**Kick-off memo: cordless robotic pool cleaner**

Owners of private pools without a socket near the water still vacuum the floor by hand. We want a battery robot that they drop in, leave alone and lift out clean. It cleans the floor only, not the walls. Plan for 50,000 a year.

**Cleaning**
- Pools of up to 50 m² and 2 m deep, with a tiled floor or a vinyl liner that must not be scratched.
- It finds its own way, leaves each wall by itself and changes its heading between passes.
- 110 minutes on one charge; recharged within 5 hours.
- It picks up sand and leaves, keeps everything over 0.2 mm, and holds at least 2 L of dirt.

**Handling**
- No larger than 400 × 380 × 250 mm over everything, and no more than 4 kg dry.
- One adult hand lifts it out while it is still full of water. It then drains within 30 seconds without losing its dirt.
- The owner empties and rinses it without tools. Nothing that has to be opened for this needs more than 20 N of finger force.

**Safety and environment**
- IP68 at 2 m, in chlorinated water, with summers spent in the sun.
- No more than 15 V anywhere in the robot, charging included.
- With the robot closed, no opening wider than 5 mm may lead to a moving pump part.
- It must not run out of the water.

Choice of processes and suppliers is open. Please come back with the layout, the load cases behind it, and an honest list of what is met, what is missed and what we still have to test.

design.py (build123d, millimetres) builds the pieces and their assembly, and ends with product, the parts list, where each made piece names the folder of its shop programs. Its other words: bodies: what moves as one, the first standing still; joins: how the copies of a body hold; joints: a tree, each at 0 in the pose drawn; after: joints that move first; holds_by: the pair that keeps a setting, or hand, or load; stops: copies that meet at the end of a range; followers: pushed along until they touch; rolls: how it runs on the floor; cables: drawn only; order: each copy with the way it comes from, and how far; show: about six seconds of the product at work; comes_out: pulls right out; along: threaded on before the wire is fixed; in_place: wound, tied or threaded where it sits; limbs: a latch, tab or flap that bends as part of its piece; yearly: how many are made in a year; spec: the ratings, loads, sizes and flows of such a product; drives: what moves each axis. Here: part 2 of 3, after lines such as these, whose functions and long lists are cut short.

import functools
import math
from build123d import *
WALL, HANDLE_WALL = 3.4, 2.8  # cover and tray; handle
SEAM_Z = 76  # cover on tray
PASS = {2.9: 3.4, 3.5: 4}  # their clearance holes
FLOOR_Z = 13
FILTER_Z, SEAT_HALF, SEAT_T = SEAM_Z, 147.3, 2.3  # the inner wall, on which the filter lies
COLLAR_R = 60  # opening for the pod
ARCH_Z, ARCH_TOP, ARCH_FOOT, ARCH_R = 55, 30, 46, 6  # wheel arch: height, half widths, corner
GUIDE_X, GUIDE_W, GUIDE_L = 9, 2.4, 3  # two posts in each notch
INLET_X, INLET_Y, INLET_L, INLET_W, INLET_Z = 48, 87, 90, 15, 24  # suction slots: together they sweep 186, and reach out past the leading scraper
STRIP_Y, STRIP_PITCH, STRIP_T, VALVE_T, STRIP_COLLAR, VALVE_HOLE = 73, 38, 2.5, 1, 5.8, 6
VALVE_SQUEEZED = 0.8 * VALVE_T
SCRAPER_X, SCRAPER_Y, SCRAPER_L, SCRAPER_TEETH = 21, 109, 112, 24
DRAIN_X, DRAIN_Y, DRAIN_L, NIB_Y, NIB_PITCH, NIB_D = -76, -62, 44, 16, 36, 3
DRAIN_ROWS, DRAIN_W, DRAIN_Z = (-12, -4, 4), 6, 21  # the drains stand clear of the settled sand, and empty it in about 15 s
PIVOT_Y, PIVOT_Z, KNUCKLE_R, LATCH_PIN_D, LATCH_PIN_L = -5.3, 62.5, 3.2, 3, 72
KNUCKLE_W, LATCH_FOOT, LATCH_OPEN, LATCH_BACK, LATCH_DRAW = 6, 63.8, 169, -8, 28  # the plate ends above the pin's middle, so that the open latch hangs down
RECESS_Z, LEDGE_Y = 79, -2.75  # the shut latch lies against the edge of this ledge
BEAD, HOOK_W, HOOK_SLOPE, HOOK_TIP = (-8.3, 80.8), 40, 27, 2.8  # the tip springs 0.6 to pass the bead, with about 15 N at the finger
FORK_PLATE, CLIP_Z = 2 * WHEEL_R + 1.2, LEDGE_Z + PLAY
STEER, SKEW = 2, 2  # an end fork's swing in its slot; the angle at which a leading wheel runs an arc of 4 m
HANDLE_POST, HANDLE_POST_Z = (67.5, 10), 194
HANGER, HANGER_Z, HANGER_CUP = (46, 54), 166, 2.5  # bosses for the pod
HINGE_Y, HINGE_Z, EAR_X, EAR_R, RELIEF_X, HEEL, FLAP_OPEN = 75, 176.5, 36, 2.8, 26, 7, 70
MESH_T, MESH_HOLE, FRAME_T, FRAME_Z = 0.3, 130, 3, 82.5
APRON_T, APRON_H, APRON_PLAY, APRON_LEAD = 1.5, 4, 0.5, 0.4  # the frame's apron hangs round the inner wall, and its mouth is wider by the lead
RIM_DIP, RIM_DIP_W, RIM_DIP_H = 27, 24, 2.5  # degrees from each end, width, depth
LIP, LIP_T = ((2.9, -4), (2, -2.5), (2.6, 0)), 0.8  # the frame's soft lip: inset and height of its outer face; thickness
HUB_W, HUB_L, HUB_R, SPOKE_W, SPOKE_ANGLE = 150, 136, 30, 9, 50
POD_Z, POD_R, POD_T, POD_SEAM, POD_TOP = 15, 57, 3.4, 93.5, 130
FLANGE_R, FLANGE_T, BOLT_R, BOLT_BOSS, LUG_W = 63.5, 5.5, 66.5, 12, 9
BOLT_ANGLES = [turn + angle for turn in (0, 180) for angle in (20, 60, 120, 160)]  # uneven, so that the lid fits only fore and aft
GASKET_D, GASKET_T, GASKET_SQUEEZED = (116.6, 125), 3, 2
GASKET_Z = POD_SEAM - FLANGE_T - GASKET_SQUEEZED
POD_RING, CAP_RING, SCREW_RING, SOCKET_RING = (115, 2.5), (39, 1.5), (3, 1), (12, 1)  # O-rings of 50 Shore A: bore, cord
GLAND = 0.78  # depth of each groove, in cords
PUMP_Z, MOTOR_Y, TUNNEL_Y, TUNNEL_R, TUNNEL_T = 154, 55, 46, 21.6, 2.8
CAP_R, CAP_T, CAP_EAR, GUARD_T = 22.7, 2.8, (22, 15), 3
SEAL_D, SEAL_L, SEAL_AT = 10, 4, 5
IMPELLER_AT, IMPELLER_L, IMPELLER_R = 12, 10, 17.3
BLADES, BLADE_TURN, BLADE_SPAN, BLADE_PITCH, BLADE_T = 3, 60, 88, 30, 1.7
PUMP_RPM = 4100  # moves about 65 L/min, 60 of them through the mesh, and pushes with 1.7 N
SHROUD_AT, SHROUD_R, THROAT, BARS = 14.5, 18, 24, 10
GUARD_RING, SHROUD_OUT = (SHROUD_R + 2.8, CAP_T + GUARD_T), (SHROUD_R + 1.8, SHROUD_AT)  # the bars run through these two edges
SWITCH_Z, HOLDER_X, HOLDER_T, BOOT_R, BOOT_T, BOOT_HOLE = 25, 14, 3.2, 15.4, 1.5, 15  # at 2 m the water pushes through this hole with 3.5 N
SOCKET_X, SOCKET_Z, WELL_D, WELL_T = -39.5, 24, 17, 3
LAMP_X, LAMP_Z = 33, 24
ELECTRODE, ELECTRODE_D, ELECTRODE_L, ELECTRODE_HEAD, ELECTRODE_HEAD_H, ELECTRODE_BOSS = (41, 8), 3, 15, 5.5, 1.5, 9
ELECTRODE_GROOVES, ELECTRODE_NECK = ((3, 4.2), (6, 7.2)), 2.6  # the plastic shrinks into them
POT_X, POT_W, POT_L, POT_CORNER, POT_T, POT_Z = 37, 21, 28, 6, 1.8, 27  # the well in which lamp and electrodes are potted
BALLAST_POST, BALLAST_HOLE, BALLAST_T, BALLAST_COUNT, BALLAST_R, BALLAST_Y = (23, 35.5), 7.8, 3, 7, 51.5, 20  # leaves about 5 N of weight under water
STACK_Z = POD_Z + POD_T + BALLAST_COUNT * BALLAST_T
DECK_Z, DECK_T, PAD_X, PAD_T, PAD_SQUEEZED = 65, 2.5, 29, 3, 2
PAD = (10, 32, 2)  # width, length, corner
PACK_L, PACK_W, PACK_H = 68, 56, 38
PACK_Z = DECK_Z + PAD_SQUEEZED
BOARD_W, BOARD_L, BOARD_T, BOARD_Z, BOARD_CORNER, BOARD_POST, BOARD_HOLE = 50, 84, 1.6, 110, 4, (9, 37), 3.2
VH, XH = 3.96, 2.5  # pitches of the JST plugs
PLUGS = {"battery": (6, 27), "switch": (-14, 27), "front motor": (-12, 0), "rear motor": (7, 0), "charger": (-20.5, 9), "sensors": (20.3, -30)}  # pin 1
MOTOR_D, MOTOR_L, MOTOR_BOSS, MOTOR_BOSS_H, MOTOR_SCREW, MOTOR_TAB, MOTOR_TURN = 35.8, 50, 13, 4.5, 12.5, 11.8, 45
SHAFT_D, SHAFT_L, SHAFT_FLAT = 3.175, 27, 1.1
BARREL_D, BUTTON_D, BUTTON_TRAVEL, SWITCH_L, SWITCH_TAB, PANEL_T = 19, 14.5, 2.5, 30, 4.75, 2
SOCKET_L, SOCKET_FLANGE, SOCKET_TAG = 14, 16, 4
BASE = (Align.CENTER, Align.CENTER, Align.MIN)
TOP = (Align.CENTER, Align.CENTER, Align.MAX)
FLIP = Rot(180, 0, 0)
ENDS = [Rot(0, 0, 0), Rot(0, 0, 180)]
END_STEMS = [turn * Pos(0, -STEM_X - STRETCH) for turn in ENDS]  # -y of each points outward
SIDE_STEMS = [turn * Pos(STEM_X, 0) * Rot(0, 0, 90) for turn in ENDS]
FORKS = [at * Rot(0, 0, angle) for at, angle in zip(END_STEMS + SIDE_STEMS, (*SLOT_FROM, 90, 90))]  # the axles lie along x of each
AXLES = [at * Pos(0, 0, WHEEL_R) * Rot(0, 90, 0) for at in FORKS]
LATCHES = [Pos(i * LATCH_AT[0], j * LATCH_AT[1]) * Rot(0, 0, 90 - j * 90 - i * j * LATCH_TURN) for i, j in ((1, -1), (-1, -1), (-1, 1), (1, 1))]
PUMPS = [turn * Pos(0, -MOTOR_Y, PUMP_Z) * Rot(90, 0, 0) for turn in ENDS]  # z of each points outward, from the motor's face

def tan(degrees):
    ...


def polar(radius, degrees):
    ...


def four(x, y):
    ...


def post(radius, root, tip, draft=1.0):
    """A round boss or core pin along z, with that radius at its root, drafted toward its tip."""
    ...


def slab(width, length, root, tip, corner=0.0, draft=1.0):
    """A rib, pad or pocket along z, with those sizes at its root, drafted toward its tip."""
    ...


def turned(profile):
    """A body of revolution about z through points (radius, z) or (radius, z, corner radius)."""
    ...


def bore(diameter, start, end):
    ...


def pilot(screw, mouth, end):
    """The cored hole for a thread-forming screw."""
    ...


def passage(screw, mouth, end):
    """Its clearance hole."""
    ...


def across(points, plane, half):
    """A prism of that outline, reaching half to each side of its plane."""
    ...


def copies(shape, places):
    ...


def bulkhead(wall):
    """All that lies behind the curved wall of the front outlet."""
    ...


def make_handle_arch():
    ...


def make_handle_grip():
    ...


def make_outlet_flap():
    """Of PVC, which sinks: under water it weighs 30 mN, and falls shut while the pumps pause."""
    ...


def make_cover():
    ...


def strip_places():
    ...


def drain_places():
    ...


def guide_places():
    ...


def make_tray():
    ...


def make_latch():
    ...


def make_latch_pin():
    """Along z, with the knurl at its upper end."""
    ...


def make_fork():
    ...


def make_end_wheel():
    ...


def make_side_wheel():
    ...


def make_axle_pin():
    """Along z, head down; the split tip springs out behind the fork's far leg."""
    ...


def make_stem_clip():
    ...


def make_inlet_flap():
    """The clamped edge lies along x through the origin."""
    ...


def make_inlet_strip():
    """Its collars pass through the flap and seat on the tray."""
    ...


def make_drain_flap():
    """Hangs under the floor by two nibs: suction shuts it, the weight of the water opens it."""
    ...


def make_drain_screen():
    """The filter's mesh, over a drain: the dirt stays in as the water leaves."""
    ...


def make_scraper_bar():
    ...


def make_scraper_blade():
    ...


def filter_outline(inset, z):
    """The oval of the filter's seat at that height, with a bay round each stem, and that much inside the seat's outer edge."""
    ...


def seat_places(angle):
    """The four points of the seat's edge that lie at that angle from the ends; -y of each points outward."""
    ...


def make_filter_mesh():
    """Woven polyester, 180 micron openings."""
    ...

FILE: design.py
def filter_plastic():
    """The frame, from its seat upward; an apron hangs round it."""
    edge, web, collar = -APRON_PLAY - APRON_T, FRAME_Z - FILTER_Z, GASKET_Z - FILTER_Z
    spokes = [Rot(0, 0, angle) for angle in (0, 90, SPOKE_ANGLE, -SPOKE_ANGLE)]
    with BuildPart() as windows:
        extrude(filter_outline(7.5, -1), FRAME_T + 2)
        add(slab(HUB_W, HUB_L, -2, FRAME_T + 2, HUB_R, 0), mode=Mode.SUBTRACT)
        add(copies(slab(SPOKE_W, 400, -2, FRAME_T + 2, 0, 0), spokes), mode=Mode.SUBTRACT)
    with BuildPart() as webs:  # a web on each spoke, and round the hub
        add(copies(slab(2.6, 400, FRAME_T - 1, web), spokes))
        add(slab(HUB_W - 4, HUB_L - 4, FRAME_T - 1, web, HUB_R - 2))
        add(slab(HUB_W - 9, HUB_L - 9, web + 1, FRAME_T - 2, HUB_R - 4.5), mode=Mode.SUBTRACT)
        extrude(filter_outline(2, 0), 20, mode=Mode.INTERSECT)
    with BuildPart() as rim:
        loft([filter_outline(0.6, FRAME_T - 1), filter_outline(0.8, web)], ruled=True)
        loft([filter_outline(3.7, FRAME_T - 1), filter_outline(3.5, web)], ruled=True, mode=Mode.SUBTRACT)
        add(copies(slab(RIM_DIP_W + 4, 30, web + 0.5, web - RIM_DIP_H, 0, 45), seat_places(RIM_DIP)), mode=Mode.SUBTRACT)
    with BuildPart() as apron:
        loft([filter_outline(edge + 0.1, -APRON_H), filter_outline(edge, 0)], ruled=True)
        loft([filter_outline(-APRON_PLAY - APRON_LEAD, -APRON_H), filter_outline(-APRON_PLAY, 0)], ruled=True, mode=Mode.SUBTRACT)
    with BuildPart() as frame:
        extrude(filter_outline(edge, 0), FRAME_T)
        add(windows.part, mode=Mode.SUBTRACT)
        add(apron.part)
        add(rim.part)
        add(webs.part)
        add(copies(slab(GUIDE_W + 0.2, GUIDE_L + 0.4, 0, FRAME_T, 0, -0.6) + slab(GUIDE_W + 0.2, GUIDE_L + 0.4, 0, -APRON_H, 0, -2), guide_places()), mode=Mode.SUBTRACT)
        add(turned([(0, FRAME_T - 1), (COLLAR_R + 2.1, FRAME_T - 1), (COLLAR_R + 2, collar - 1.2), (COLLAR_R + 0.6, collar), (0, collar)]))  # the pod's gasket bears on this collar
        add(post(COLLAR_R - 0.9, 0, collar, 0.6), mode=Mode.SUBTRACT)
    return frame.part


def make_filter_frame():
    with BuildPart() as frame:
        add(filter_plastic())
        add(make_filter_mesh(), mode=Mode.SUBTRACT)
    return frame.part


def make_filter_lip():
    """Moulded under the frame's rim, through the mesh: it leans on the inside of the tray's inner wall, where no guide post breaks it, and slides up as the frame lifts."""
    with BuildPart() as lip:
        loft([filter_outline(inset, z) for inset, z in LIP], ruled=True)
        loft([filter_outline(inset + LIP_T, z) for inset, z in LIP], ruled=True, mode=Mode.SUBTRACT)
    return lip.part


# The sealed pod and its pumps


def bolt_places():
    return [polar(BOLT_R, angle) for angle in BOLT_ANGLES]


def bolt_webs(start, width, root, tip, draft=1.0):
    """A web from that radius out to each of the pod's screws."""
    return copies(Pos((start + BOLT_R) / 2, 0) * slab(BOLT_R - start, width, root, tip, 0, draft), [Rot(0, 0, angle) for angle in BOLT_ANGLES])


def pot_room(top):
    """The inside of the potting well, up to that height."""
    more = (top - POD_Z - POD_T) * tan(1)
    return Pos(POT_X, 0) * slab(POT_W + 2 * more, POT_L + 2 * more, top, POD_Z + POD_T, POT_CORNER + more)


def feed_bosses():
    """The bosses through which the lamp and the electrodes pass the pod's floor."""
    return [Pos(LAMP_X, 0) * post(4.6, POD_Z + POD_T - 1, LAMP_Z), *copies(post(4, POD_T - 1, ELECTRODE_BOSS), electrode_places())]


def electrode_places():
    return [(ELECTRODE[0], side * ELECTRODE[1], POD_Z) for side in (1, -1)]


def make_electrode():
    r, head = ELECTRODE_D / 2, ELECTRODE_HEAD / 2
    grooves = [point for low, high in ELECTRODE_GROOVES for point in ((r, low), (ELECTRODE_NECK / 2, low), (ELECTRODE_NECK / 2, high), (r, high))]
    return turned([(0, 0), (head, 0, 0.3), (head, ELECTRODE_HEAD_H, 0.3), (r, ELECTRODE_HEAD_H, 0.2), *grooves, (r, ELECTRODE_L, 0.3), (0, ELECTRODE_L)])


def make_pod_base():
    floor, flange, groove = POD_Z + POD_T, POD_SEAM - FLANGE_T, POD_RING[0] / 2 - 0.2
    wide = (flange - POD_Z) * tan(1)
    with BuildPart() as base:
        add(turned([
            (0, POD_Z), (POD_R, POD_Z, 4.5), (POD_R + wide, flange), (FLANGE_R - 0.2, flange), (FLANGE_R, POD_SEAM),
            (groove + 3.4, POD_SEAM), (groove + 3.35, POD_SEAM - GLAND * POD_RING[1]), (groove + 0.05, POD_SEAM - GLAND * POD_RING[1]), (groove, POD_SEAM),
            (POD_R + wide - POD_T + 0.4, POD_SEAM), (POD_R + wide - POD_T, POD_SEAM - 0.6), (POD_R - POD_T, floor, 1.5), (0, floor),
        ]))
        add(copies(post(LUG_W / 2 + 0.2, POD_SEAM, flange, 2), bolt_places()))
        add(bolt_webs(FLANGE_R - 2, LUG_W, POD_SEAM, flange, 2))
        add(copies(post(3.7, floor - 1, STACK_Z - 1.2, 0.7), four(*BALLAST_POST)))  # end under the thinnest stack
        add(copies(post(3.3, floor - 1, SWITCH_Z), four(HOLDER_X, HOLDER_X)))
        add(turned([(BOOT_R + 0.3, floor - 1), (BOOT_R + 2.1, floor - 1), (BOOT_R + 2, floor + 2.5), (BOOT_R + 0.5, floor + 2.5)]))  # centres boot and holder
        add(Pos(SOCKET_X, 0) * post(WELL_D / 2 + 2.6, floor - 1, SOCKET_Z + WELL_T))
        add(Pos(POT_X, 0) * slab(POT_W + 2 * POT_T, POT_L + 2 * POT_T, floor - 1, POT_Z + 1, POT_CORNER + POT_T))
        add(pot_room(POT_Z + 1), mode=Mode.SUBTRACT)
        add(feed_bosses())
        add(copies(passage(2.9, flange, POD_SEAM), bolt_places()), mode=Mode.SUBTRACT)
        add(copies(pilot(2.9, STACK_Z, STACK_Z - 12), four(*BALLAST_POST)), mode=Mode.SUBTRACT)
        add(copies(post(1.7, POD_Z, STACK_Z - 14.5), four(*BALLAST_POST)), mode=Mode.SUBTRACT)
        add(copies(pilot(2.9, SWITCH_Z, floor - 0.7), four(HOLDER_X, HOLDER_X)), mode=Mode.SUBTRACT)
        add(bore(BOOT_HOLE, POD_Z, floor), mode=Mode.SUBTRACT)
        add(Pos(SOCKET_X, 0) * post(WELL_D / 2, POD_Z, SOCKET_Z, 0.6), mode=Mode.SUBTRACT)
        add(Pos(SOCKET_X, 0) * (bore(12.2, SOCKET_Z, SOCKET_Z + WELL_T) & Solid.make_box(14, 11.2, 40).moved(Pos(-7, -5.6))), mode=Mode.SUBTRACT)  # M12 barrel socket, with its flats
        add(Pos(SOCKET_X, 0) * bore(SOCKET_RING[0] + 2.6, SOCKET_Z, SOCKET_Z + GLAND * SOCKET_RING[1]), mode=Mode.SUBTRACT)
        add(Pos(LAMP_X, 0) * bore(5.2, POD_Z, LAMP_Z), mode=Mode.SUBTRACT)
        add(copies(make_electrode(), electrode_places()), mode=Mode.SUBTRACT)
    return base.part


def make_potting():
    """Poured over the lamp's flange and round the electrodes, once their leads are on."""
    with BuildPart() as resin:
        add(pot_room(POT_Z))
        add(feed_bosses(), mode=Mode.SUBTRACT)
        add([Pos(LAMP_X, 0, LAMP_Z + 1) * FLIP * make_lamp(), *copies(make_electrode(), electrode_places())], mode=Mode.SUBTRACT)
    return resin.part


def make_collar_gasket():
    """Closed-cell foam, stuck under the pod's flange: it shuts the gap round the pod, and presses the filter onto the tray's collar with about 30 N."""
    with BuildPart() as gasket:
        with BuildSketch():
            Circle(GASKET_D[1] / 2)
            Circle(GASKET_D[0] / 2, mode=Mode.SUBTRACT)
        extrude(amount=GASKET_T)
    return gasket.part


def tunnel(radius, half, foot):
    """A hump along the pumps' axis, with upright sides down to its foot."""
    with BuildPart() as hump:
        with BuildSketch(Plane.XZ):
            with BuildLine():
                (x, z), drop = polar(radius, 1), PUMP_Z - foot
                Polyline((-x, PUMP_Z + z), (-x - drop * tan(1), foot), (x + drop * tan(1), foot), (x, PUMP_Z + z))
                ThreePointArc((x, PUMP_Z + z), (0, PUMP_Z + radius), (-x, PUMP_Z + z))
            make_face()
        extrude(amount=half + 1, both=True)
        add(slab(80, 2 * half, foot, PUMP_Z + 30), mode=Mode.INTERSECT)
    return hump.part


def motor_room():
    return tunnel(TUNNEL_R - TUNNEL_T, TUNNEL_Y - TUNNEL_T - 0.2, POD_TOP - 6)


def motor_bore(start):
    return post(MOTOR_D / 2 + 0.45, start, TUNNEL_Y - MOTOR_Y - 6, 0.6)


def make_pod_lid():
    outer, flange, front = POD_R - POD_T + 1.2, POD_SEAM + POD_T, TUNNEL_Y - MOTOR_Y
    lean = (POD_TOP - POD_SEAM) * tan(1)
    with BuildPart() as end:  # wall, collar and screw bosses for one pump, about its axis
        with BuildSketch(Plane.XY.offset(front)) as plate:
            Polygon((-27.3, POD_TOP - 3 - PUMP_Z), (27.3, POD_TOP - 3 - PUMP_Z), (26.4, CAP_R), (-26.4, CAP_R), align=None)
            fillet(plate.vertices().group_by(Axis.Y)[-1], 7)
        extrude(amount=-4)
        add(across([(front - 3.2, POD_TOP - 3 - PUMP_Z), (front - 2.4, CAP_R + 1), (front - 5, CAP_R + 1), (front - 5, POD_TOP - 3 - PUMP_Z)], Plane((0, 0, 0), x_dir=(0, 0, 1), z_dir=(-1, 0, 0)), 30), mode=Mode.SUBTRACT)
        add(post(CAP_R - 0.2, front, 0))
        add(copies(post(3.6, front, 0), four(*CAP_EAR)))
        add(copies(slab(5, 2.2, front, 0), [Rot(0, 0, math.degrees(math.atan2(y, x))) * Pos(CAP_R, 0) for x, y in four(*CAP_EAR)]))
    towers = [Rot(0, 0, math.degrees(math.atan2(y, x))) for x, y in four(*HANGER)]
    reach = math.hypot(*HANGER)
    with BuildPart() as lid:
        add(turned([(0, POD_SEAM - 4), (outer - 1, POD_SEAM - 4), (outer - 0.45, POD_SEAM - 3), (outer - 0.35, POD_SEAM), (FLANGE_R, POD_SEAM), (FLANGE_R - 0.1, flange), (outer, flange + 0.4), (outer - lean, POD_TOP - 1.5, 4), (0, POD_TOP)]))
        add(tunnel(TUNNEL_R, TUNNEL_Y - 0.6, POD_TOP - 3))
        add(copies(end.part, PUMPS))
        add(copies(post(3.9, POD_SEAM, POD_SEAM + BOLT_BOSS), bolt_places()))  # each boss stands on a lug, and a rib ties it to the wall
        add(copies(post(LUG_W / 2 + 0.2, POD_SEAM, flange + 0.5), bolt_places()))
        add(bolt_webs(FLANGE_R - 3, LUG_W, POD_SEAM, flange + 0.5))
        add(bolt_webs(outer - 2, 2.6, POD_SEAM + 1, POD_SEAM + BOLT_BOSS - 0.5, 0.8))
        add(copies(post(7.6, POD_SEAM, HANGER_Z + HANGER_CUP), four(*HANGER)))  # towers that hang it from the cover, whose bosses enter their cups
        add(copies(turned([(0, 0), (4, 0), (4.1, HANGER_CUP - 0.8), (4.9, HANGER_CUP), (0, HANGER_CUP)]), [(x, y, HANGER_Z) for x, y in four(*HANGER)]), mode=Mode.SUBTRACT)
        add(copies(Pos((outer + reach) / 2 - 2, 0) * slab(reach - outer, 2.8, POD_SEAM, POD_TOP - 7, 0, 0.8), towers))
        add(copies(Pos(FLANGE_R + 1.5, 0) * slab(9, 11, POD_SEAM, flange), towers))
        add(turned([(0, POD_SEAM - 4), (outer - POD_T + 0.1, POD_SEAM - 4), (outer - POD_T - lean, POD_TOP - 1.5 - POD_T, 1.5), (0, POD_TOP - POD_T)]), mode=Mode.SUBTRACT)
        add(motor_room(), mode=Mode.SUBTRACT)
        add(copies(slab(2.6, 30, POD_TOP - 2.5, PACK_Z + PACK_H + PAD_SQUEEZED, 0, 0.8), [(PAD_X, 0), (-PAD_X, 0)]))  # press the battery into its cradle
        add(copies(motor_bore(0), PUMPS), mode=Mode.SUBTRACT)
        add(copies(pilot(2.9, 0, front), [at * Pos(x, y) for at in PUMPS for x, y in four(*CAP_EAR)]), mode=Mode.SUBTRACT)
        add(copies(pilot(2.9, POD_SEAM, POD_SEAM + 10), bolt_places()), mode=Mode.SUBTRACT)
        add(copies(post(5.1, POD_SEAM, HANGER_Z - POD_T, 0.8), four(*HANGER)), mode=Mode.SUBTRACT)
        add(copies(passage(3.5, HANGER_Z, HANGER_Z - POD_T), four(*HANGER)), mode=Mode.SUBTRACT)
    return lid.part


def guard_ears():
    return four(*CAP_EAR)[0::2]


def cap_ears():
    """The two screws here hold the end cap alone, so that the pod stays shut while the guard is off."""
    return four(*CAP_EAR)[1::2]


def motor_screw_places():
    return [polar(MOTOR_SCREW, MOTOR_TURN + turn) for turn in (0, 180)]


def eared(radius, root, tip, ears):
    """A disc with those of the pump's screw ears."""
    with BuildPart() as disc:
        add(post(radius, root, tip))
        add(copies(post(3.9, root, tip), ears))
        add(copies(slab(7, 7.4, root, tip), [Rot(0, 0, math.degrees(math.atan2(y, x))) * Pos(CAP_R, 0) for x, y in ears]))
        add(copies(passage(2.9, tip, root), ears), mode=Mode.SUBTRACT)
    return disc.part


def make_end_cap():
    groove, seat = CAP_RING[0] / 2 + 0.1, SEAL_AT + SEAL_L  # the ring is stretched on, and stays in its groove
    with BuildPart() as cap:
        add(eared(CAP_R, 0, CAP_T, four(*CAP_EAR)))
        add(turned([(0, CAP_T - 1), (8.8, CAP_T - 1), (8.6, MOTOR_BOSS_H + 2), (7.4, MOTOR_BOSS_H + 3), (7.2, seat + 2, 1), (0, seat + 2)]))
        add(turned([(SHROUD_R, CAP_T - 1), (SHROUD_R + 1.8, CAP_T - 1), (SHROUD_R + 1.55, CAP_T + 1.2), (SHROUD_R + 0.2, CAP_T + 1.2)]))  # centres the guard
        add(turned([(0, 0), (MOTOR_BOSS / 2 + 0.45, 0), (MOTOR_BOSS / 2 + 0.12, 0.4), (MOTOR_BOSS / 2 + 0.07, MOTOR_BOSS_H + 0.2), (SEAL_D / 2 + 0.3, MOTOR_BOSS_H + 0.2), (SEAL_D / 2 - 0.11, SEAL_AT + 0.3), (SEAL_D / 2 - 0.15, seat), (2.1, seat), (2.1, seat + 2), (0, seat + 2)]), mode=Mode.SUBTRACT)
        add(turned([(groove, 0), (groove + 2, 0), (groove + 2, GLAND * CAP_RING[1]), (groove, GLAND * CAP_RING[1])]), mode=Mode.SUBTRACT)
        add(copies(post(1.65, CAP_T, 0), motor_screw_places()), mode=Mode.SUBTRACT)
        add(copies(bore(5.4, CAP_T - GLAND * SCREW_RING[1], CAP_T), motor_screw_places()), mode=Mode.SUBTRACT)
    return cap.part


def make_guard():
    (r0, z0), (r1, z1) = GUARD_RING, SHROUD_OUT
    slant = Vector(r1 - r0, 0, z1 - z0)
    bar = Solid.make_cylinder(1.4, 2.9 * slant.length, Plane(Vector(r0, 0, z0) - slant * 0.5, z_dir=slant))
    with BuildPart() as guard:
        add(eared(CAP_R + 0.2, CAP_T, z0, guard_ears()))
        add(post(r0 + GUARD_T * tan(3), CAP_T, z0, 3), mode=Mode.SUBTRACT)
        add(post(r1, z1, 32, 0.7))
        add(copies(bar, [Rot(0, 0, k * 360 / BARS) for k in range(BARS)]))
        add(turned([(0, CAP_T), (SHROUD_R + 1.9, CAP_T), (SHROUD_R + 0.9, z1), (SHROUD_R, z1 + 1.5), (SHROUD_R - 0.1, THROAT), (SHROUD_R + 0.1, 33), (0, 33)]), mode=Mode.SUBTRACT)
        split(bisect_by=Plane.XY.offset(CAP_T))
        add(PUMPS[0].inverse() * bulkhead(WALL + 0.4), mode=Mode.INTERSECT)
    return guard.part


def blade_sheet(angles, radii, under, over):
    """A helical sheet through radial sections; under and over give its faces from the blade's middle."""
    sections = []
    for angle, radius in zip(angles, radii):
        middle = IMPELLER_L / 2 + angle * BLADE_PITCH / 360
        corners = ((3, under(middle)), (radius, under(middle)), (radius, over(middle)), (3, over(middle)))
        sections.append(Wire.make_polygon([(*polar(r, angle), z) for r, z in corners]))
    return Solid.make_loft(sections)


def shaft_section(play, start, end):
    """The motor's shaft with its flat."""
    return bore(SHAFT_D + 2 * play, start, end) & Solid.make_box(6, 6, 80).moved(Pos(SHAFT_FLAT + play - 6, -3, -40))


def make_impeller():
    angles = [BLADE_SPAN * (k / 6 - 0.5) for k in range(7)]
    radii = [IMPELLER_R - less for less in (4.5, 1, 0.1, 0, 0.1, 1, 4.5)]
    blade = blade_sheet(angles, radii, lambda z: z - BLADE_T / 2, lambda z: z + BLADE_T / 2)
    with BuildPart() as impeller:
        Cylinder(4.2, IMPELLER_L, align=BASE)
        add(copies(blade, [Rot(0, 0, BLADE_TURN + k * 360 / BLADES) for k in range(BLADES)]))
        add(shaft_section(0.05, 0, IMPELLER_L), mode=Mode.SUBTRACT)
    return impeller.part


def make_boot():
    """The switch's bezel presses its collar down round the hole, so that water under the flange can't push the button."""
    floor, inner, r = POD_Z + POD_T, POD_Z + 1.3, BOOT_HOLE / 2 - 0.2
    return turned([
        (0, POD_Z + 0.5), (r, POD_Z + 0.5, 1), (r, floor), (BOOT_R, floor), (BOOT_R, floor + BOOT_T), (10.2, floor + BOOT_T), (10.1, SWITCH_Z - 1.8), (7.9, SWITCH_Z - 1.8), (7.8, floor + 2),
        (r - 0.8, floor + 0.5), (r - 0.8, inner, 0.4), (2.8, inner, 0.4), (2.5, SWITCH_Z - 2.4, 0.4), (0, SWITCH_Z - 2.4),
    ])


def make_switch_holder():
    foot = POD_Z + POD_T + 0.8 * BOOT_T
    with BuildPart() as holder:
        with BuildSketch(Plane.XY.offset(SWITCH_Z)):
            RectangleRounded(2 * HOLDER_X + 8, 2 * HOLDER_X + 8, 4)
            Circle(BARREL_D / 2 + 0.15, mode=Mode.SUBTRACT)
            with Locations(*four(HOLDER_X, HOLDER_X)):
                Circle(PASS[2.9] / 2, mode=Mode.SUBTRACT)
        extrude(amount=HOLDER_T)
        add(turned([(BOOT_R - 2.8, SWITCH_Z), (BOOT_R - 2.3, foot), (BOOT_R - 0.5, foot), (BOOT_R, SWITCH_Z)]))  # squeezes the boot's flange
    return holder.part


def make_socket_plug():
    r, anchor = WELL_D / 2, (-BALLAST_POST[0] - SOCKET_X, BALLAST_POST[1])
    with BuildPart() as plug:
        add(turned([(0, -1.5), (r + 2.5, -1.5), (r + 2.5, 0), (r, 0), (r, 1.2), (r + 0.35, 2), (r - 0.05, 2.8), (r - 0.05, 3.7), (r + 0.35, 4.5), (r - 0.7, 6), (r - 2.6, 6), (r - 2.7, 0.5), (0, 0.5)]))
        with BuildSketch():
            with Locations((0, -10)):
                SlotOverall(16, 8, rotation=90)  # pull tab
            SlotCenterPoint((anchor[0] / 2, anchor[1] / 2), anchor, 5)  # a tether, whose nib sticks in the hollow under a post
        extrude(amount=-1.5)
        add(Pos(*anchor) * turned([(0, 0), (1.7, 0), (1.65, 2.5), (1.9, 3.5), (1.9, 4.5), (1.2, 6.5), (0, 6.5)]))
    return plug.part


def ballast_outline():
    """Corners as (x, y, radius)."""
    shoulder_x, foot_x = BALLAST_R * tan(30), (BALLAST_R - BALLAST_Y / 2) / math.cos(math.radians(30))
    return [(-foot_x, BALLAST_Y, 2), (foot_x, BALLAST_Y, 2), (shoulder_x, BALLAST_R, BALLAST_R - 2), (-shoulder_x, BALLAST_R, BALLAST_R - 2)]


def make_ballast_plate():
    with BuildPart() as plate:
        with BuildSketch() as outline:
            Polygon(*[corner[:2] for corner in ballast_outline()], align=None)
            for x, y, radius in ballast_outline():
                fillet(outline.vertices().sort_by_distance((x, y, 0))[0], radius)
            with Locations(*four(*BALLAST_POST)[2:]):
                Circle(BALLAST_HOLE / 2, mode=Mode.SUBTRACT)
        extrude(amount=BALLAST_T)
    return plate.part


def make_battery_cradle():
    under = DECK_Z - DECK_T
    with BuildPart() as cradle:
        with BuildSketch(Plane.XY.offset(under)):
            RectangleRounded(78, 91, 22)
            Circle(13, mode=Mode.SUBTRACT)  # for the switch's tags
        extrude(amount=DECK_T)
        add(slab(PACK_L + 5.2, PACK_W + 5.2, DECK_Z, DECK_Z + 20, 4, 0.7))
        add(slab(PACK_L + 1.2, PACK_W + 1.2, DECK_Z + 20, DECK_Z, 2, 0.7), mode=Mode.SUBTRACT)
        add(copies(post(6, under, STACK_Z), four(*BALLAST_POST)))  # legs clamp the ballast
        add(copies(post(5.2, DECK_Z, BOARD_Z, 2), four(*BOARD_POST)))
        add(copies(post(3.8, DECK_Z, STACK_Z + DECK_T), four(*BALLAST_POST)), mode=Mode.SUBTRACT)
        add(copies(bore(PASS[2.9], STACK_Z, STACK_Z + DECK_T), four(*BALLAST_POST)), mode=Mode.SUBTRACT)
        add(copies(post(3.2, under, BOARD_Z - 9, 2), four(*BOARD_POST)), mode=Mode.SUBTRACT)
        add(copies(pilot(2.9, BOARD_Z, BOARD_Z - 9), four(*BOARD_POST)), mode=Mode.SUBTRACT)
    return cradle.part


def make_foam_pad():
    with BuildPart() as pad:
        with BuildSketch():
            RectangleRounded(*PAD)
        extrude(amount=PAD_T)
    return pad.part


def make_control_board():
    with BuildPart() as board:
        with BuildSketch():
            RectangleRounded(BOARD_W, BOARD_L, BOARD_CORNER)
            with Locations(*four(*BOARD_POST)):
                Circle(BOARD_HOLE / 2, mode=Mode.SUBTRACT)
        extrude(amount=BOARD_T)
    return board.part


# Bought parts


def make_motor():
    with BuildPart() as motor:
        Cylinder(MOTOR_D / 2, MOTOR_L - 7, align=TOP)
        fillet(motor.edges().sort_by(Axis.Z)[-1], 0.9)
        Cylinder(MOTOR_D / 2 - 0.5, MOTOR_L, align=TOP)  # brush cap
        add(bore(MOTOR_BOSS, -MOTOR_L - 3, MOTOR_BOSS_H))  # the two bushes
        with Locations((MOTOR_TAB, 0, -MOTOR_L), (-MOTOR_TAB, 0, -MOTOR_L)):
            Box(0.4, 3.6, 6, align=TOP)
        with Locations((-MOTOR_TAB, 5, -MOTOR_L)):
            Cylinder(1, 0.3, align=TOP)  # marks the plus tab
        add(bore(SHAFT_D + 0.04, -20, MOTOR_BOSS_H), mode=Mode.SUBTRACT)
        add(copies(bore(3, 0, -4), [(MOTOR_SCREW, 0), (-MOTOR_SCREW, 0)]), mode=Mode.SUBTRACT)
    return motor.part


def make_motor_shaft():
    """A fitting sleeve covers thread, flat and shoulder while they pass the seal's lips."""
    with BuildPart() as shaft:
        add(bore(SHAFT_D, -19.9, IMPELLER_AT))
        add(shaft_section(0, IMPELLER_AT, IMPELLER_AT + IMPELLER_L - 0.5))
        add(shaft_section(0, IMPELLER_AT, SHAFT_L) & turned([(0, 0), (1.5, 0), (1.5, SHAFT_L - 0.3), (1.2, SHAFT_L), (0, SHAFT_L)]))  # M3
    return shaft.part


def make_shaft_seal():
    r = SHAFT_D / 2
    return turned([(SEAL_D / 2, 0), (SEAL_D / 2, SEAL_L), (SEAL_D / 2 - 1, SEAL_L), (SEAL_D / 2 - 1, 1.2), (r + 1.2, 1.2), (r + 1.2, SEAL_L - 0.4), (r + 0.3, SEAL_L - 0.4), (r - 0.1, SEAL_L - 1.2), (r + 0.4, 1.4), (r - 0.05, 0.4), (r + 0.4, 0)])

def make_battery_pack():
    cell = PACK_H / 2
    with BuildPart() as pack:
        with BuildSketch(Plane.YZ):
            with Locations((0, cell)):
                with GridLocations((PACK_W - cell) / 2, cell, 3, 2):
                    Circle(cell / 2)
                Rectangle(PACK_W - cell, PACK_H - 3)  # the sleeve sinks in between the cells
                Rectangle(PACK_W - 3, cell)
        extrude(amount=PACK_L / 2, both=True)
    return pack.part


def make_power_switch():
    tabs = [(x, 0, -SWITCH_L) for x in (-SWITCH_TAB, 0, SWITCH_TAB)]
    with BuildPart() as body:
        add(turned([(0, 2), (10.2, 2), (11, 1.2), (11, 0), (BARREL_D / 2, 0), (BARREL_D / 2, -16), (BARREL_D / 2 - 1, -16), (BARREL_D / 2 - 1, -SWITCH_L), (0, -SWITCH_L)]))
        with Locations(*tabs):
            Box(0.5, 2.8, 7, align=TOP)
            with Locations((0, 0, -5)):
                Cylinder(0.6, 1, rotation=(0, 90, 0), mode=Mode.SUBTRACT)
        add(bore(BUTTON_D + 0.2, -0.6 - BUTTON_TRAVEL, 2), mode=Mode.SUBTRACT)
    return body.part


def make_power_button():
    return turned([(0, -0.5), (BUTTON_D / 2, -0.5), (BUTTON_D / 2, 2.3, 0.25), (0, 2.3)])


def hexagon_nut(flats, thread, start, height, turn=0):
    with BuildPart() as nut:
        with BuildSketch(Plane.XY.offset(start)):
            RegularPolygon(flats / 2, 6, major_radius=False, rotation=turn)
            Circle(thread / 2, mode=Mode.SUBTRACT)
        extrude(amount=height)
    return nut.part


def make_switch_nut():
    return hexagon_nut(22, BARREL_D + 0.08, -PANEL_T, -3)


def make_socket_nut():
    return hexagon_nut(14, 12.04, -WELL_T, -4.3, 30)


def make_charging_socket():
    with BuildPart() as socket:
        Cylinder(6, SOCKET_L, align=TOP)
        Box(12, 11, 2 * SOCKET_L, mode=Mode.INTERSECT)
        add(turned([(0, 0), (SOCKET_FLANGE / 2, 0), (SOCKET_FLANGE / 2, 1.5), (SOCKET_FLANGE / 2 - 0.5, 2), (0, 2)]))
        add(bore(6.3, -8, 2), mode=Mode.SUBTRACT)  # takes a 5.5 x 2.5 barrel plug
    return socket.part


def make_socket_contacts():
    with BuildPart() as contacts:
        add(turned([(0, -8), (1.225, -8), (1.225, 1, 0.735), (0, 1)]))
        with Locations(*[(0, y, -SOCKET_L) for y in (-SOCKET_TAG, 0, SOCKET_TAG)]):
            Box(2.2, 0.4, 4.5, align=TOP)
            with Locations((0, 0, -2.925)):
                Cylinder(0.616, 2, rotation=(90, 0, 0), mode=Mode.SUBTRACT)
    return contacts.part


def make_lamp():
    with BuildPart() as lamp:
        add(turned([(0, 0), (2.9, 0), (2.9, 1), (2.5, 1), (2.5, 8.6, 2.4), (0, 8.6)]))
        with Locations((1.25, 0), (-1.25, 0)):
            Box(0.5, 0.5, 4, align=TOP)
    return lamp.part


def make_lock_nut():
    with BuildPart() as nut:
        add(hexagon_nut(5.5, 3, 0, 2.4, 30))
        add(turned([(1.5, 2.4), (2.6, 2.4), (2.2, 4), (1.5, 4)]))
    return nut.part


def tapping_screw(thread, length):
    head = round(1.89 * thread, 1)
    with BuildPart() as screw:
        add(turned([(0, -length), (0.1 * thread, -length), (thread / 2, 0.8 * thread - length), (thread / 2, 0), (head / 2, 0), (head / 2, 0.25 * head), (0.33 * head, 0.435 * head), (0, 0.435 * head)]))
        with Locations((0, 0, 0.435 * head)):
            Box(0.5 * head, 0.12 * head, 0.5 * head, mode=Mode.SUBTRACT)
            Box(0.12 * head, 0.5 * head, 0.5 * head, mode=Mode.SUBTRACT)
    return screw.part


def o_ring(inside, cord):
    return Solid.make_torus((inside + cord) / 2, cord / 2)


def make_motor_screw():
    with BuildPart() as screw:
        add(turned([(0, -6), (1.15, -6), (1.5, -5.6), (1.5, 0), (3.45, 0), (3.45, 0.7), (2.6, 0.7), (1.3, 1.65), (0, 1.65)]))
        with BuildSketch(Plane.XY.offset(0.5)):
            RegularPolygon(1, 6, major_radius=False)
        extrude(amount=2, mode=Mode.SUBTRACT)
    return screw.part


if __name__ == "__main__":
    flap, latch, latch_pin = make_outlet_flap(), make_latch(), make_latch_pin()
    fork, clip, axle_pin, end_wheel, side_wheel = make_fork(), make_stem_clip(), make_axle_pin(), make_end_wheel(), make_side_wheel()
    inlet_flap, strip, drain_flap, bar, blade = make_inlet_flap(), make_inlet_strip(), make_drain_flap(), make_scraper_bar(), make_scraper_blade()
    cap, guard, impeller, motor, shaft, seal, lock_nut = make_end_cap(), make_guard(), make_impeller(), make_motor(), make_motor_shaft(), make_shaft_seal(), make_lock_nut()
    electrode, ballast, pad, screen = make_electrode(), make_ballast_plate(), make_foam_pad(), make_drain_screen()
    short_screw, long_screw, big_screw, motor_screw = tapping_screw(2.9, 9.5), tapping_screw(2.9, 13), tapping_screw(3.5, 13), make_motor_screw()
    cap_ring, screw_ring = o_ring(*CAP_RING), o_ring(*SCREW_RING)
    clamped = INLET_Z + VALVE_SQUEEZED
    assembly = Compound(children=[
        Location() * make_tray(),  # Tray-1
        Location() * make_cover(),  # Cover-1
        Location() * make_handle_arch(),  # Handle arch-1
        Location() * make_handle_grip(),  # Handle grip-1
        *[Pos(x, y, HANDLE_POST_Z - WALL) * FLIP * big_screw for x, y in four(*HANDLE_POST)],  # Handle screw
        *[turn * Pos(0, -HINGE_Y, HINGE_Z) * flap for turn in ENDS],  # Outlet flap
        *[at * latch for at in LATCHES],  # Latch
        *[at * Pos(-LATCH_PIN_L / 2, PIVOT_Y, PIVOT_Z) * Rot(0, 90, 0) * latch_pin for at in LATCHES],  # Latch pin
        *[at * fork for at in FORKS],  # Fork
        *[at * Pos(0, 0, CLIP_Z) * clip for at in END_STEMS + SIDE_STEMS],  # Stem clip
        *[at * axle_pin for at in AXLES],  # Axle pin
        *[at * end_wheel for at in AXLES[:2]],  # End wheel
        *[at * side_wheel for at in AXLES[2:]],  # Side wheel
        *[turn * Pos(INLET_X, -STRIP_Y, INLET_Z) * inlet_flap for turn in ENDS],  # Inlet flap
        *[turn * Pos(INLET_X, -STRIP_Y, clamped) * strip for turn in ENDS],  # Inlet strip
        *[at * Pos(0, 0, clamped + STRIP_T) * short_screw for at in strip_places()],  # Strip screw
        *[turn * Pos(DRAIN_X, DRAIN_Y, FLOOR_Z) * drain_flap for turn in ENDS],  # Drain flap
        *[at * Pos(0, 0, DRAIN_Z) * screen for at in drain_places()],  # Drain screen
        *[turn * Pos(SCRAPER_X, -SCRAPER_Y) * bar for turn in ENDS],  # Scraper bar
        *[turn * Pos(SCRAPER_X, -SCRAPER_Y) * blade for turn in ENDS],  # Scraper blade
        Pos(0, 0, FILTER_Z) * make_filter_frame(),  # Filter frame-1
        Pos(0, 0, FILTER_Z) * make_filter_mesh(),  # Filter mesh-1
        Pos(0, 0, FILTER_Z) * make_filter_lip(),  # Filter lip-1
        Location() * make_pod_base(),  # Pod base-1
        Location() * make_pod_lid(),  # Pod lid-1
        Pos(0, 0, POD_SEAM - FLANGE_T) * FLIP * make_collar_gasket(),  # Collar gasket-1
        Pos(0, 0, POD_SEAM - GLAND / 2 * POD_RING[1]) * o_ring(*POD_RING),  # Pod O-ring-1
        *[Pos(x, y, POD_SEAM - FLANGE_T) * FLIP * long_screw for x, y in bolt_places()],  # Pod screw
        *[Pos(x, y, HANGER_Z - POD_T) * FLIP * big_screw for x, y in four(*HANGER)],  # Hanger screw
        *[at * cap for at in PUMPS],  # End cap
        *[at * Pos(0, 0, GLAND / 2 * CAP_RING[1]) * cap_ring for at in PUMPS],  # Cap O-ring
        *[at * Pos(0, 0, SEAL_AT) * seal for at in PUMPS],  # Shaft seal
        *[at * Rot(0, 0, MOTOR_TURN) * motor for at in PUMPS],  # Pump motor
        *[at * shaft for at in PUMPS],  # Motor shaft
        *[at * Pos(x, y, CAP_T) * motor_screw for at in PUMPS for x, y in motor_screw_places()],  # Motor screw
        *[at * Pos(x, y, CAP_T - GLAND / 2 * SCREW_RING[1]) * screw_ring for at in PUMPS for x, y in motor_screw_places()],  # Screw O-ring
        *[at * Pos(0, 0, IMPELLER_AT) * impeller for at in PUMPS],  # Impeller
        *[at * Pos(0, 0, IMPELLER_AT + IMPELLER_L) * lock_nut for at in PUMPS],  # Impeller nut
        *[at * guard for at in PUMPS],  # Guard
        *[at * Pos(x, y, CAP_T) * short_screw for at in PUMPS for x, y in cap_ears()],  # Cap screw
        *[at * Pos(x, y, CAP_T + GUARD_T) * long_screw for at in PUMPS for x, y in guard_ears()],  # Guard screw
        Location() * make_boot(),  # Switch boot-1
        Location() * make_switch_holder(),  # Switch holder-1
        *[Pos(x, y, SWITCH_Z + HOLDER_T) * short_screw for x, y in four(HOLDER_X, HOLDER_X)],  # Holder screw
        Pos(0, 0, SWITCH_Z) * FLIP * make_power_switch(),  # Power switch-1
        Pos(0, 0, SWITCH_Z) * FLIP * make_power_button(),  # Power button-1
        Pos(0, 0, SWITCH_Z + HOLDER_T - PANEL_T) * FLIP * make_switch_nut(),  # Switch nut-1
        Pos(SOCKET_X, 0, SOCKET_Z) * FLIP * make_charging_socket(),  # Charging socket-1
        Pos(SOCKET_X, 0, SOCKET_Z) * FLIP * make_socket_contacts(),  # Socket contacts-1
        Pos(SOCKET_X, 0, SOCKET_Z) * FLIP * make_socket_nut(),  # Socket nut-1
        Pos(SOCKET_X, 0, SOCKET_Z + GLAND / 2 * SOCKET_RING[1]) * o_ring(*SOCKET_RING),  # Socket O-ring-1
        Pos(SOCKET_X, 0, POD_Z) * make_socket_plug(),  # Socket plug-1
        Pos(LAMP_X, 0, LAMP_Z + 1) * FLIP * make_lamp(),  # Status lamp-1
        *[Pos(*at) * electrode for at in electrode_places()],  # Water electrode
        Location() * make_potting(),  # Potting-1
        *[turn * Pos(0, 0, POD_Z + POD_T + k * BALLAST_T) * ballast for k in range(BALLAST_COUNT) for turn in ENDS],  # Ballast plate
        Location() * make_battery_cradle(),  # Battery cradle-1
        *[Pos(x, y, STACK_Z + DECK_T) * long_screw for x, y in four(*BALLAST_POST)],  # Cradle screw
        *[Pos(x, 0, z) * pad for z in (DECK_Z, PACK_Z + PACK_H) for x in (PAD_X, -PAD_X)],  # Foam pad
        Pos(0, 0, PACK_Z) * make_battery_pack(),  # Battery pack-1
        Pos(0, 0, BOARD_Z) * make_control_board(),  # Control board-1
        *[Pos(x, y, BOARD_Z + BOARD_T) * short_screw for x, y in four(*BOARD_POST)],  # Board screw
    ])


def named(piece, count):
    return [f"{piece}-{k + 1}" for k in range(count)]


def at_point(place, x=0, y=0, z=0):
    return [round(v, 3) for v in (place * Pos(x, y, z)).position]


def way(place, x=0, y=0, z=0):
    return [round(v, 5) for v in (place * Pos(x, y, z)).position - place.position]


def made(folder, material, finish, **more):
    return {"folder": folder, "material": material, "finish": finish, **more}


def put(names, direction=None, travel=40):
    return {"put": [names] if isinstance(names, str) else names, **({"from": list(direction), "travel": travel} if direction else {})}


def thread(male, d, pitch, start, end, x=0):
    return {"male": male, "d": d, "pitch": pitch, "from": [x, 0, start], "to": [x, 0, end]}


UP, DOWN = (0, 0, 1), (0, 0, -1)
SHELL, BLACK, PALE, MESH = "#47474a plastic", "#242426 plastic", "#e9e8e4 plastic", "#dfe1e4 fabric"
MOTOR = "brushed DC motor 545, 12 V, 5200 rpm without load, 30 W, plain can 35.8, stainless shaft with flat, suppression capacitors inside"
SWITCH = "panel push button 19 mm, latching, flush, 5 A, 5 N to press"
SOCKET = "sealed DC power socket IP68, 5.5 x 2.5, M12, 24 V 5 A"
PUMP_NAMES, WHEEL_NAMES = ("front", "rear"), ("front", "rear", "right", "left")
WHEELS = named("End wheel", 2) + named("Side wheel", 2)
COUNTS = {
    "Cover": 1, "Handle arch": 1, "Handle grip": 1, "Handle screw": 4, "Pod base": 1, "Pod lid": 1, "Pod O-ring": 1, "Pod screw": len(BOLT_ANGLES), "Hanger screw": 4, "Collar gasket": 1,
    "End cap": 2, "Cap O-ring": 2, "Shaft seal": 2, "Pump motor": 2, "Motor screw": 4, "Screw O-ring": 4, "Cap screw": 4, "Guard": 2, "Guard screw": 4,
    "Switch boot": 1, "Switch holder": 1, "Holder screw": 4, "Power switch": 1, "Switch nut": 1, "Charging socket": 1, "Socket contacts": 1, "Socket nut": 1, "Socket O-ring": 1, "Socket plug": 1, "Status lamp": 1,
    "Water electrode": 2, "Potting": 1, "Ballast plate": 2 * BALLAST_COUNT, "Battery cradle": 1, "Cradle screw": 4, "Foam pad": 4, "Battery pack": 1, "Control board": 1, "Board screw": 4,
}  # all that lifts off with the cover


def pump_steps(k):
    n, out, back = k + 1, way(PUMPS[k], z=1), way(PUMPS[k], z=-1)
    pair = lambda piece: named(piece, 4)[2 * k:2 * k + 2]
    return {"group": f"{PUMP_NAMES[k]} pump", "steps": [
        put(f"End cap-{n}"), put(f"Shaft seal-{n}", back, 20), put(f"Cap O-ring-{n}", back, 10), put([f"Pump motor-{n}", f"Motor shaft-{n}"], back),
        put(pair("Screw O-ring"), out, 10), put(pair("Motor screw"), out, 15), put(f"Impeller-{n}", out, 25), put(f"Impeller nut-{n}", out, 10)]}


def wheel_steps(k):
    return {"group": f"{WHEEL_NAMES[k]} castor", "steps": [put(f"Fork-{k + 1}"), put(WHEELS[k], DOWN, 50), put(f"Axle pin-{k + 1}", way(AXLES[k], z=-1), 50)]}


def lead(colour, d, start, *points, end):
    """A wire inside the pod. It rises from a pin of the board, runs through the points, and arrives heading along end."""
    points = [Vector(*start, BOARD_Z + BOARD_T), *map(Vector, points)]
    headings = [Vector(UP), Vector(UP), *[(b - a).normalized() + (c - b).normalized() for a, b, c in zip(points[1:], points[2:], points[3:])], Vector(end)]
    return {"d": d, "finish": f"{colour} plastic", "through": [["cover", [round(v, 2) for v in at], [round(v, 3) for v in heading.normalized()]] for at, heading in zip(points, headings)]}


def pin(plug, k, step):
    return PLUGS[plug][0] + k * step[0], PLUGS[plug][1] + k * step[1]


def harness():
    wires = []
    for k, (colour, d) in enumerate((("red", 2), ("yellow", 1.2), ("black", 2))):  # to the pack
        x, y = pin("battery", k, (VH, 0))
        lane, top = 17.5 + 2.3 * k, 118 + 2 * k
        wires.append(lead(colour, d, (x, y), (x, y, 125), (x, y - 6, 131), (x + 0.5, y - 12, 125.5), (x + 7, y - 14, top + 1), (29, lane, top), (38, lane, top - 3), (43.5, lane - 1, 106), (41, lane - 1, 97), (PACK_L / 2, lane - 1, 94), end=(-1, 0, 0)))
    for k in (0, 1):  # to the power switch and the charging socket
        x, y = pin("switch", k, (VH, 0))
        lane, top, tab = 17.7 + 2.3 * k, 118 - 2.3 * k, ((k - 1) * SWITCH_TAB, SWITCH_Z + SWITCH_L + 5)
        wires.append(lead("red", 2, (x, y), (x, y, 125), (x, y - 6, 131), (x - 0.5, y - 12, 125), (x - 7, y - 12, top), (-29, lane, top - 1), (-37, lane, top - 3), (-41.5, lane, 104), (-41.5, lane, 65), (-33, 18 + 2.5 * k, 55),
                          (-13 + 3 * k, 16 + 2.5 * k, 57), (tab[0], 8, tab[1] - 0.5), (tab[0], 1.4, tab[1]), end=(0, -1, 0)))
        x, y = pin("charger", k, (0, -XH))
        wires.append(lead(("red", "black")[k], 1.5, (x, y), (x, y, 119), (x - 2 * k, y + 5, 124), (-24.5 - k, 19.5 - 2 * k, 123), (-35, 19 - 2 * k, 122), (-44, 11 - 2 * k, 113), (-45, 5 - 4 * k, 95), (-44, 2 - 4 * k, 60), (SOCKET_X, -k * SOCKET_TAG, SOCKET_Z + SOCKET_L + 4.5), end=DOWN))
    ends = [(LAMP_X - 1.25, 0, LAMP_Z + 5), (LAMP_X + 1.25, 0, LAMP_Z + 5), *[(x, y, z + ELECTRODE_L) for x, y, z in electrode_places()[::-1]]]
    for k, (colour, at) in enumerate(zip(("green", "black", "blue", "blue"), ends)):  # to the lamp and the electrodes
        x, y = pin("sensors", k, (0, XH))
        wires.append(lead(colour, 1.2, (x, y), (x, y, 119), (x + 4.5, y + 0.5, 123.5), (36, y + 4 - 0.4 * k, 120), (42.5, -21 + 1.8 * k, 109), (41.5 + k, -16 + 1.8 * k, 62), (at[0], at[1], 42), at, end=DOWN))
    for plug, pump in zip(("front motor", "rear motor"), PUMPS):  # to the motors' tabs, with a loop that lets the lid lift 60 while they are plugged in
        tabs = [at_point(pump * Rot(0, 0, MOTOR_TURN), side * MOTOR_TAB, 0, -MOTOR_L - 4) for side in (-1, 1)]  # plus, minus: the same on both motors
        for k, (x1, y1, z1) in enumerate(tabs):
            (x0, y), side, high = pin(plug, k, (VH, 0)), math.copysign(1, x1), z1 > PUMP_Z
            x = pin(plug, side > 0, (VH, 0))[0]
            back = 133.5 - high * (2.2 + 1.1 * side)  # the leads cross one over another
            loop = [((x0 + x) / 2, y - 6, 127 + 2.5 * k), (x, y - 13, 123.5), (x, -21, 118), (x, -31, 118), (x, -38, 124.5), (x, -31, back), (side * (9 + 4 * high), -12, 133.5)]
            climb = [(side * 14, y1, 141), (side * 15, y1, 150), (side * 13.5, y1, 158)] if high else [(side * 9, y1, 141)]
            wires.append(lead(("red", "black")[k], 2, (x0, y), (x0, y, 122.5), *loop, *climb, (x1, y1, z1), end=(-0.7 * side, 0, 0.7) if high else UP))
    return wires


product = {
    "name": "Cordless robotic pool cleaner",
    "yearly": 50000,
    "pieces": {
        "Tray": made("tray", "ASA", "#333335 plastic"),
        "Cover": made("cover", "ASA", SHELL),
        "Handle arch": made("handle_arch", "ASA", SHELL),
        "Handle grip": made("handle_grip", "ASA", SHELL),
        "Outlet flap": made("outlet_flap", "PVC", PALE),
        "Latch": made("latch", "acetal (POM)", SHELL),
        "Latch pin": made("latch_pin", "stainless steel 316", "blackened steel"),
        "Fork": made("fork", "acetal (POM)", BLACK),
        "Stem clip": made("stem_clip", "acetal (POM)", BLACK),
        "Axle pin": made("axle_pin", "acetal (POM)", BLACK),
        "End wheel": made("end_wheel", "PP", BLACK),
        "Side wheel": made("side_wheel", "PP", BLACK),
        "Inlet flap": made("inlet_flap", "silicone", "black rubber"),
        "Inlet strip": made("inlet_strip", "ASA", BLACK),
        "Drain flap": made("drain_flap", "silicone", "black rubber"),
        "Drain screen": made("drain_screen", "fabric", MESH),
        "Scraper bar": made("scraper_bar", "PP", BLACK),
        "Scraper blade": made("scraper_blade", "TPE", "black rubber"),
        "Filter frame": made("filter_frame", "PP", BLACK),
        "Filter mesh": made("filter_mesh", "fabric", MESH),
        "Filter lip": made("filter_lip", "TPE", "black rubber"),
        "Pod base": made("pod_base", "PC-ABS", "#d9dbd6 plastic"),
        "Pod lid": made("pod_lid", "PC-ABS", "#d9dbd6 plastic"),
        "End cap": made("end_cap", "PC-ABS", "#d9dbd6 plastic"),
        "Guard": made("guard", "PC", "clear"),
        "Impeller": made("impeller", "PP-GF30", "#d8c894 plastic"),
        "Switch boot": made("boot", "silicone", "#e8702a rubber"),
        "Switch holder": made("switch_holder", "ABS", BLACK),
        "Socket plug": made("socket_plug", "silicone", "black rubber"),
        "Water electrode": made("electrode", "stainless steel 316", "stainless steel"),
        "Ballast plate": made("ballast_plate", "steel DC01", "zinc steel"),
        "Battery cradle": made("battery_cradle", "ABS V0", BLACK),
        "Foam pad": made("foam_pad", "foam", "black foam"),
        "Collar gasket": made("collar_gasket", "foam", "black foam"),
        "Control board": made("control_board", "FR4", "green"),
        "Pump motor": {"bought": MOTOR, "material": "steel", "finish": "zinc steel", "grams": 175, "threads": [thread(False, 3, 0.5, 0, -4, x) for x in (MOTOR_SCREW, -MOTOR_SCREW)]},
        "Motor shaft": {"bought": MOTOR, "material": "stainless steel 316", "finish": "stainless steel", "grams": 3, "threads": [thread(True, 3, 0.5, IMPELLER_AT + IMPELLER_L - 0.5, SHAFT_L)]},
        "Shaft seal": {"bought": "rotary shaft seal 3.175 x 10 x 4, double lip, FKM", "material": "rubber FKM", "finish": "black rubber", "grams": 0.5},
        "Battery pack": {"bought": "lithium-ion battery pack 3S2P 18650, 11.1 V 6.0 Ah, with protection board and thermistor", "material": "PVC", "finish": "#2d62c4 plastic", "grams": 300},
        "Power switch": {"bought": SWITCH, "material": "stainless steel 304", "finish": "stainless steel", "grams": 21.6, "threads": [thread(True, BARREL_D, 1, 0, -16)]},
        "Power button": {"bought": SWITCH, "material": "stainless steel 304", "finish": "stainless steel", "grams": 3.6},
        "Switch nut": {"bought": SWITCH, "material": "nickel brass", "finish": "nickel", "grams": 4.2, "threads": [thread(False, BARREL_D, 1, -PANEL_T, -PANEL_T - 3)]},
        "Charging socket": {"bought": SOCKET, "material": "PA6-GF30", "finish": "black plastic", "grams": 2, "threads": [thread(True, 12, 1, -SOCKET_L, 0)]},
        "Socket contacts": {"bought": SOCKET, "material": "nickel brass", "finish": "nickel", "grams": 0.5},
        "Socket nut": {"bought": SOCKET, "material": "nickel brass", "finish": "nickel", "grams": 2.1, "threads": [thread(False, 12, 1, -WELL_T, -WELL_T - 4.3)]},
        "Status lamp": {"bought": "LED 5", "finish": "#3fb46a plastic"},
        "Potting": {"bought": "polyurethane potting resin, two-part", "material": "resin", "finish": "black plastic", "grams": 5},
        "Impeller nut": {"bought": "ISO10511 M3", "material": "stainless steel 316", "finish": "stainless steel"},
        "Motor screw": {"bought": "flanged button screw M3 x 6, A4, with nylon patch", "material": "stainless steel 316", "finish": "stainless steel", "grams": 0.6, "threads": [thread(True, 3, 0.5, 0, -6)]},
        **{name: {"bought": f"TAPPING {size}", "material": "stainless steel 316", "finish": "stainless steel"} for size, names in (
            ("3.5x13", ("Handle screw", "Hanger screw")), ("2.9x13", ("Pod screw", "Guard screw", "Cradle screw")), ("2.9x9.5", ("Strip screw", "Cap screw", "Holder screw", "Board screw"))) for name in names},
        **{name: {"bought": f"ORING {size[0]}x{size[1]}", "material": "rubber EPDM", "finish": "black rubber"} for name, size in (("Pod O-ring", POD_RING), ("Cap O-ring", CAP_RING), ("Screw O-ring", SCREW_RING), ("Socket O-ring", SOCKET_RING))},
    },
    "bodies": {
        "tray": ["Tray-1"],
        "cover": [copy for piece, count in COUNTS.items() for copy in named(piece, count)],
        "button": ["Power button-1"],
        **{f"{end} impeller": [f"Motor shaft-{k + 1}", f"Impeller-{k + 1}", f"Impeller nut-{k + 1}"] for k, end in enumerate(PUMP_NAMES)},
        **{f"{end} flap": [f"Outlet flap-{k + 1}"] for k, end in enumerate(PUMP_NAMES)},
        **{f"{end} fork": [f"Fork-{k + 1}", f"Axle pin-{k + 1}", f"Stem clip-{k + 1}"] for k, end in enumerate(PUMP_NAMES)},
        **{f"{end} wheel": [wheel] for end, wheel in zip(WHEEL_NAMES, WHEELS)},
        **{f"latch {k + 1}": [f"Latch-{k + 1}"] for k in range(4)},
    },
    # The screens are pressed ultrasonically into the tray's floor; the plug grips by its two ribs; the grip is shut in between arch and cover.
    "joins": [
        ["Filter frame-1", "Filter mesh-1", "overmould"], ["Filter lip-1", "Filter mesh-1", "overmould"], ["Filter frame-1", "Tray-1", "rests"],
        ["Socket plug-1", "Pod base-1", "press"], ["Status lamp-1", "Pod base-1", "glue"], ["Potting-1", "Pod base-1", "glue"], ["Collar gasket-1", "Pod base-1", "glue"],
        *[[f"Latch pin-{n}", "Tray-1", "press"] for n in (1, 2, 3, 4)],
        *[[f"{piece}-{n}", f"Fork-{n}", "snap"] for piece in ("Axle pin", "Stem clip") for n in (1, 2, 3, 4)],
        *[join for n in (1, 2) for join in (
            [f"Scraper blade-{n}", f"Scraper bar-{n}", "overmould"], [f"Scraper bar-{n}", "Tray-1", "snap"], [f"Drain flap-{n}", "Tray-1", "snap"], [f"Drain screen-{n}", "Tray-1", "weld"],
            ["Pod base-1", f"Water electrode-{n}", "overmould"], [f"Outlet flap-{n}", "Cover-1", "snap"], [f"Shaft seal-{n}", f"End cap-{n}", "press"])],
        *[[f"Foam pad-{n}", "Battery cradle-1" if n < 3 else "Battery pack-1", "glue"] for n in (1, 2, 3, 4)],
    ],
    "joints": [
        *[{"name": f"latch {k + 1}", "type": "hinge", "on": "tray", "moves": f"latch {k + 1}", "at": at_point(at, 0, PIVOT_Y, PIVOT_Z), "axis": way(at, x=-1), "range": [0, LATCH_OPEN], "holds_by": [f"Latch-{k + 1}", "Cover-1"]} for k, at in enumerate(LATCHES)],
        {"name": "cover lift", "type": "slide", "on": "tray", "moves": "cover", "at": [0, 0, SEAM_Z], "axis": [0, 0, 1], "range": [0, 80], "comes_out": True, "holds_by": "hand", "after": {f"latch {n}": LATCH_OPEN for n in (1, 2, 3, 4)}},
        {"name": "power button", "type": "slide", "on": "cover", "moves": "button", "at": [0, 0, SWITCH_Z], "axis": [0, 0, 1], "range": [0, BUTTON_TRAVEL]},
        *[{"name": f"{end} impeller", "type": "hinge", "on": "cover", "moves": f"{end} impeller", "at": at_point(at), "axis": way(at, z=-1)} for end, at in zip(PUMP_NAMES, PUMPS)],
        *[{"name": f"{end} flap", "type": "hinge", "on": "cover", "moves": f"{end} flap", "at": at_point(turn, 0, -HINGE_Y, HINGE_Z), "axis": way(turn, x=-1), "range": [0, FLAP_OPEN], "holds_by": "load"} for end, turn in zip(PUMP_NAMES, ENDS)],
        # The jet pushes high up, so that the leading wheel bears 1 N more than the trailing one, and steers. Each tread lies beside its stem, and what it meets nudges a leading fork to the start of its slot.
        # There the front one is straight and the rear one askew: it crosses the pool straight, and comes back on an arc. Both slots lie on the same side of straight, so the heading changes even if neither fork swings.
        *[{"name": f"{end} steering", "type": "hinge", "on": "tray", "moves": f"{end} fork", "at": at_point(at, z=ARCH_Z), "axis": [0, 0, 1], "range": [0, STEER], "holds_by": "load"} for end, at in zip(PUMP_NAMES, END_STEMS)],
        *[{"name": f"{end} wheel", "type": "hinge", "on": f"{end} fork" if end in PUMP_NAMES else "tray", "moves": f"{end} wheel", "at": at_point(at), "axis": way(at, z=math.copysign(1, way(at, z=1)[0]))} for end, at in zip(WHEEL_NAMES, AXLES)],
    ],
    "stops": [
        *[{"joint": f"{end} flap", "at": angle, "between": [f"Outlet flap-{k + 1}", "Cover-1"]} for k, end in enumerate(PUMP_NAMES) for angle in (0, FLAP_OPEN)],
        *[{"joint": f"{end} steering", "at": angle, "between": [f"Fork-{k + 1}", "Tray-1"]} for k, end in enumerate(PUMP_NAMES) for angle in (0, STEER)],
        *[{"joint": f"latch {n}", "at": angle, "between": [f"Latch-{n}", other]} for n in (1, 2, 3, 4) for angle, other in ((0, "Cover-1"), (LATCH_OPEN, "Tray-1"))],
        {"joint": "cover lift", "at": 0, "between": ["Cover-1", "Tray-1"]},
    ],
    "limbs": [
        *[{"name": f"{end} inlet", "of": f"Inlet flap-{k + 1}", "box": [[-50, -30, -1], [50, -5, 2]], "at": at_point(ENDS[k], INLET_X, -STRIP_Y - 5, INLET_Z + VALVE_T / 2), "axis": way(ENDS[k], x=-1), "range": [0, 45]} for k, end in enumerate(PUMP_NAMES)],
        *[{"name": f"hook {k + 1}", "of": f"Latch-{k + 1}", "box": [[-HOOK_W / 2 - 1, -14, RECESS_Z - 1], [HOOK_W / 2 + 1, -4.6, 85.8]], "at": at_point(at, 0, -4.6, 84.3), "axis": way(at, x=-1), "range": [0, 7]} for k, at in enumerate(LATCHES)],
    ],
    "followers": [{"joint": f"hook {n}", "between": [f"hook {n}", "Cover-1"], "toward": -1} for n in (1, 2, 3, 4)],
    "drives": [{"joint": f"{end} impeller", "by": [f"Pump motor-{k + 1}", f"Motor shaft-{k + 1}"], "rated": 0.04, "peak": 0.16, "speed": PUMP_RPM * 6} for k, end in enumerate(PUMP_NAMES)],
    # The jet drives it; no wheel is driven.
    "rolls": {"along": [0, -1, 0], "wheels": [[f"{end} wheel", wheel] for end, wheel in zip(WHEEL_NAMES, WHEELS)]},
    # Rails: the pack gives 9 to 12.6 V (11.1 V, up to 2.7 A running; a stall draws 10 A until the shunt trips the controller) through a 7 A fuse and the power switch; a regulator gives the controller 5 V, 30 mA.
    # The charger gives 12.6 V, 2 A through the socket, a 3 A resettable fuse, two MOSFETs back to back and the main fuse. It feeds the controller too, which charges only from 0 to 45 C and under 13 V, and shows it on the lamp.
    # Each pump motor has a MOSFET and a freewheel diode, and an AWG18 pair to its two-way VH plug, red on the marked tab; the pack's plug has three ways and the switch's four.
    # The thermistor comes with the pack's lead; the water electrodes and the lamp share the XH sensor plug. The power switch cuts both motors.
    # The controller changes pumps by time, with a pause of 2 s for the flap to shut. Its buzzer sounds through the wall of the sealed pod. The leads are spot-welded to the electrodes.
    "cables": harness(),
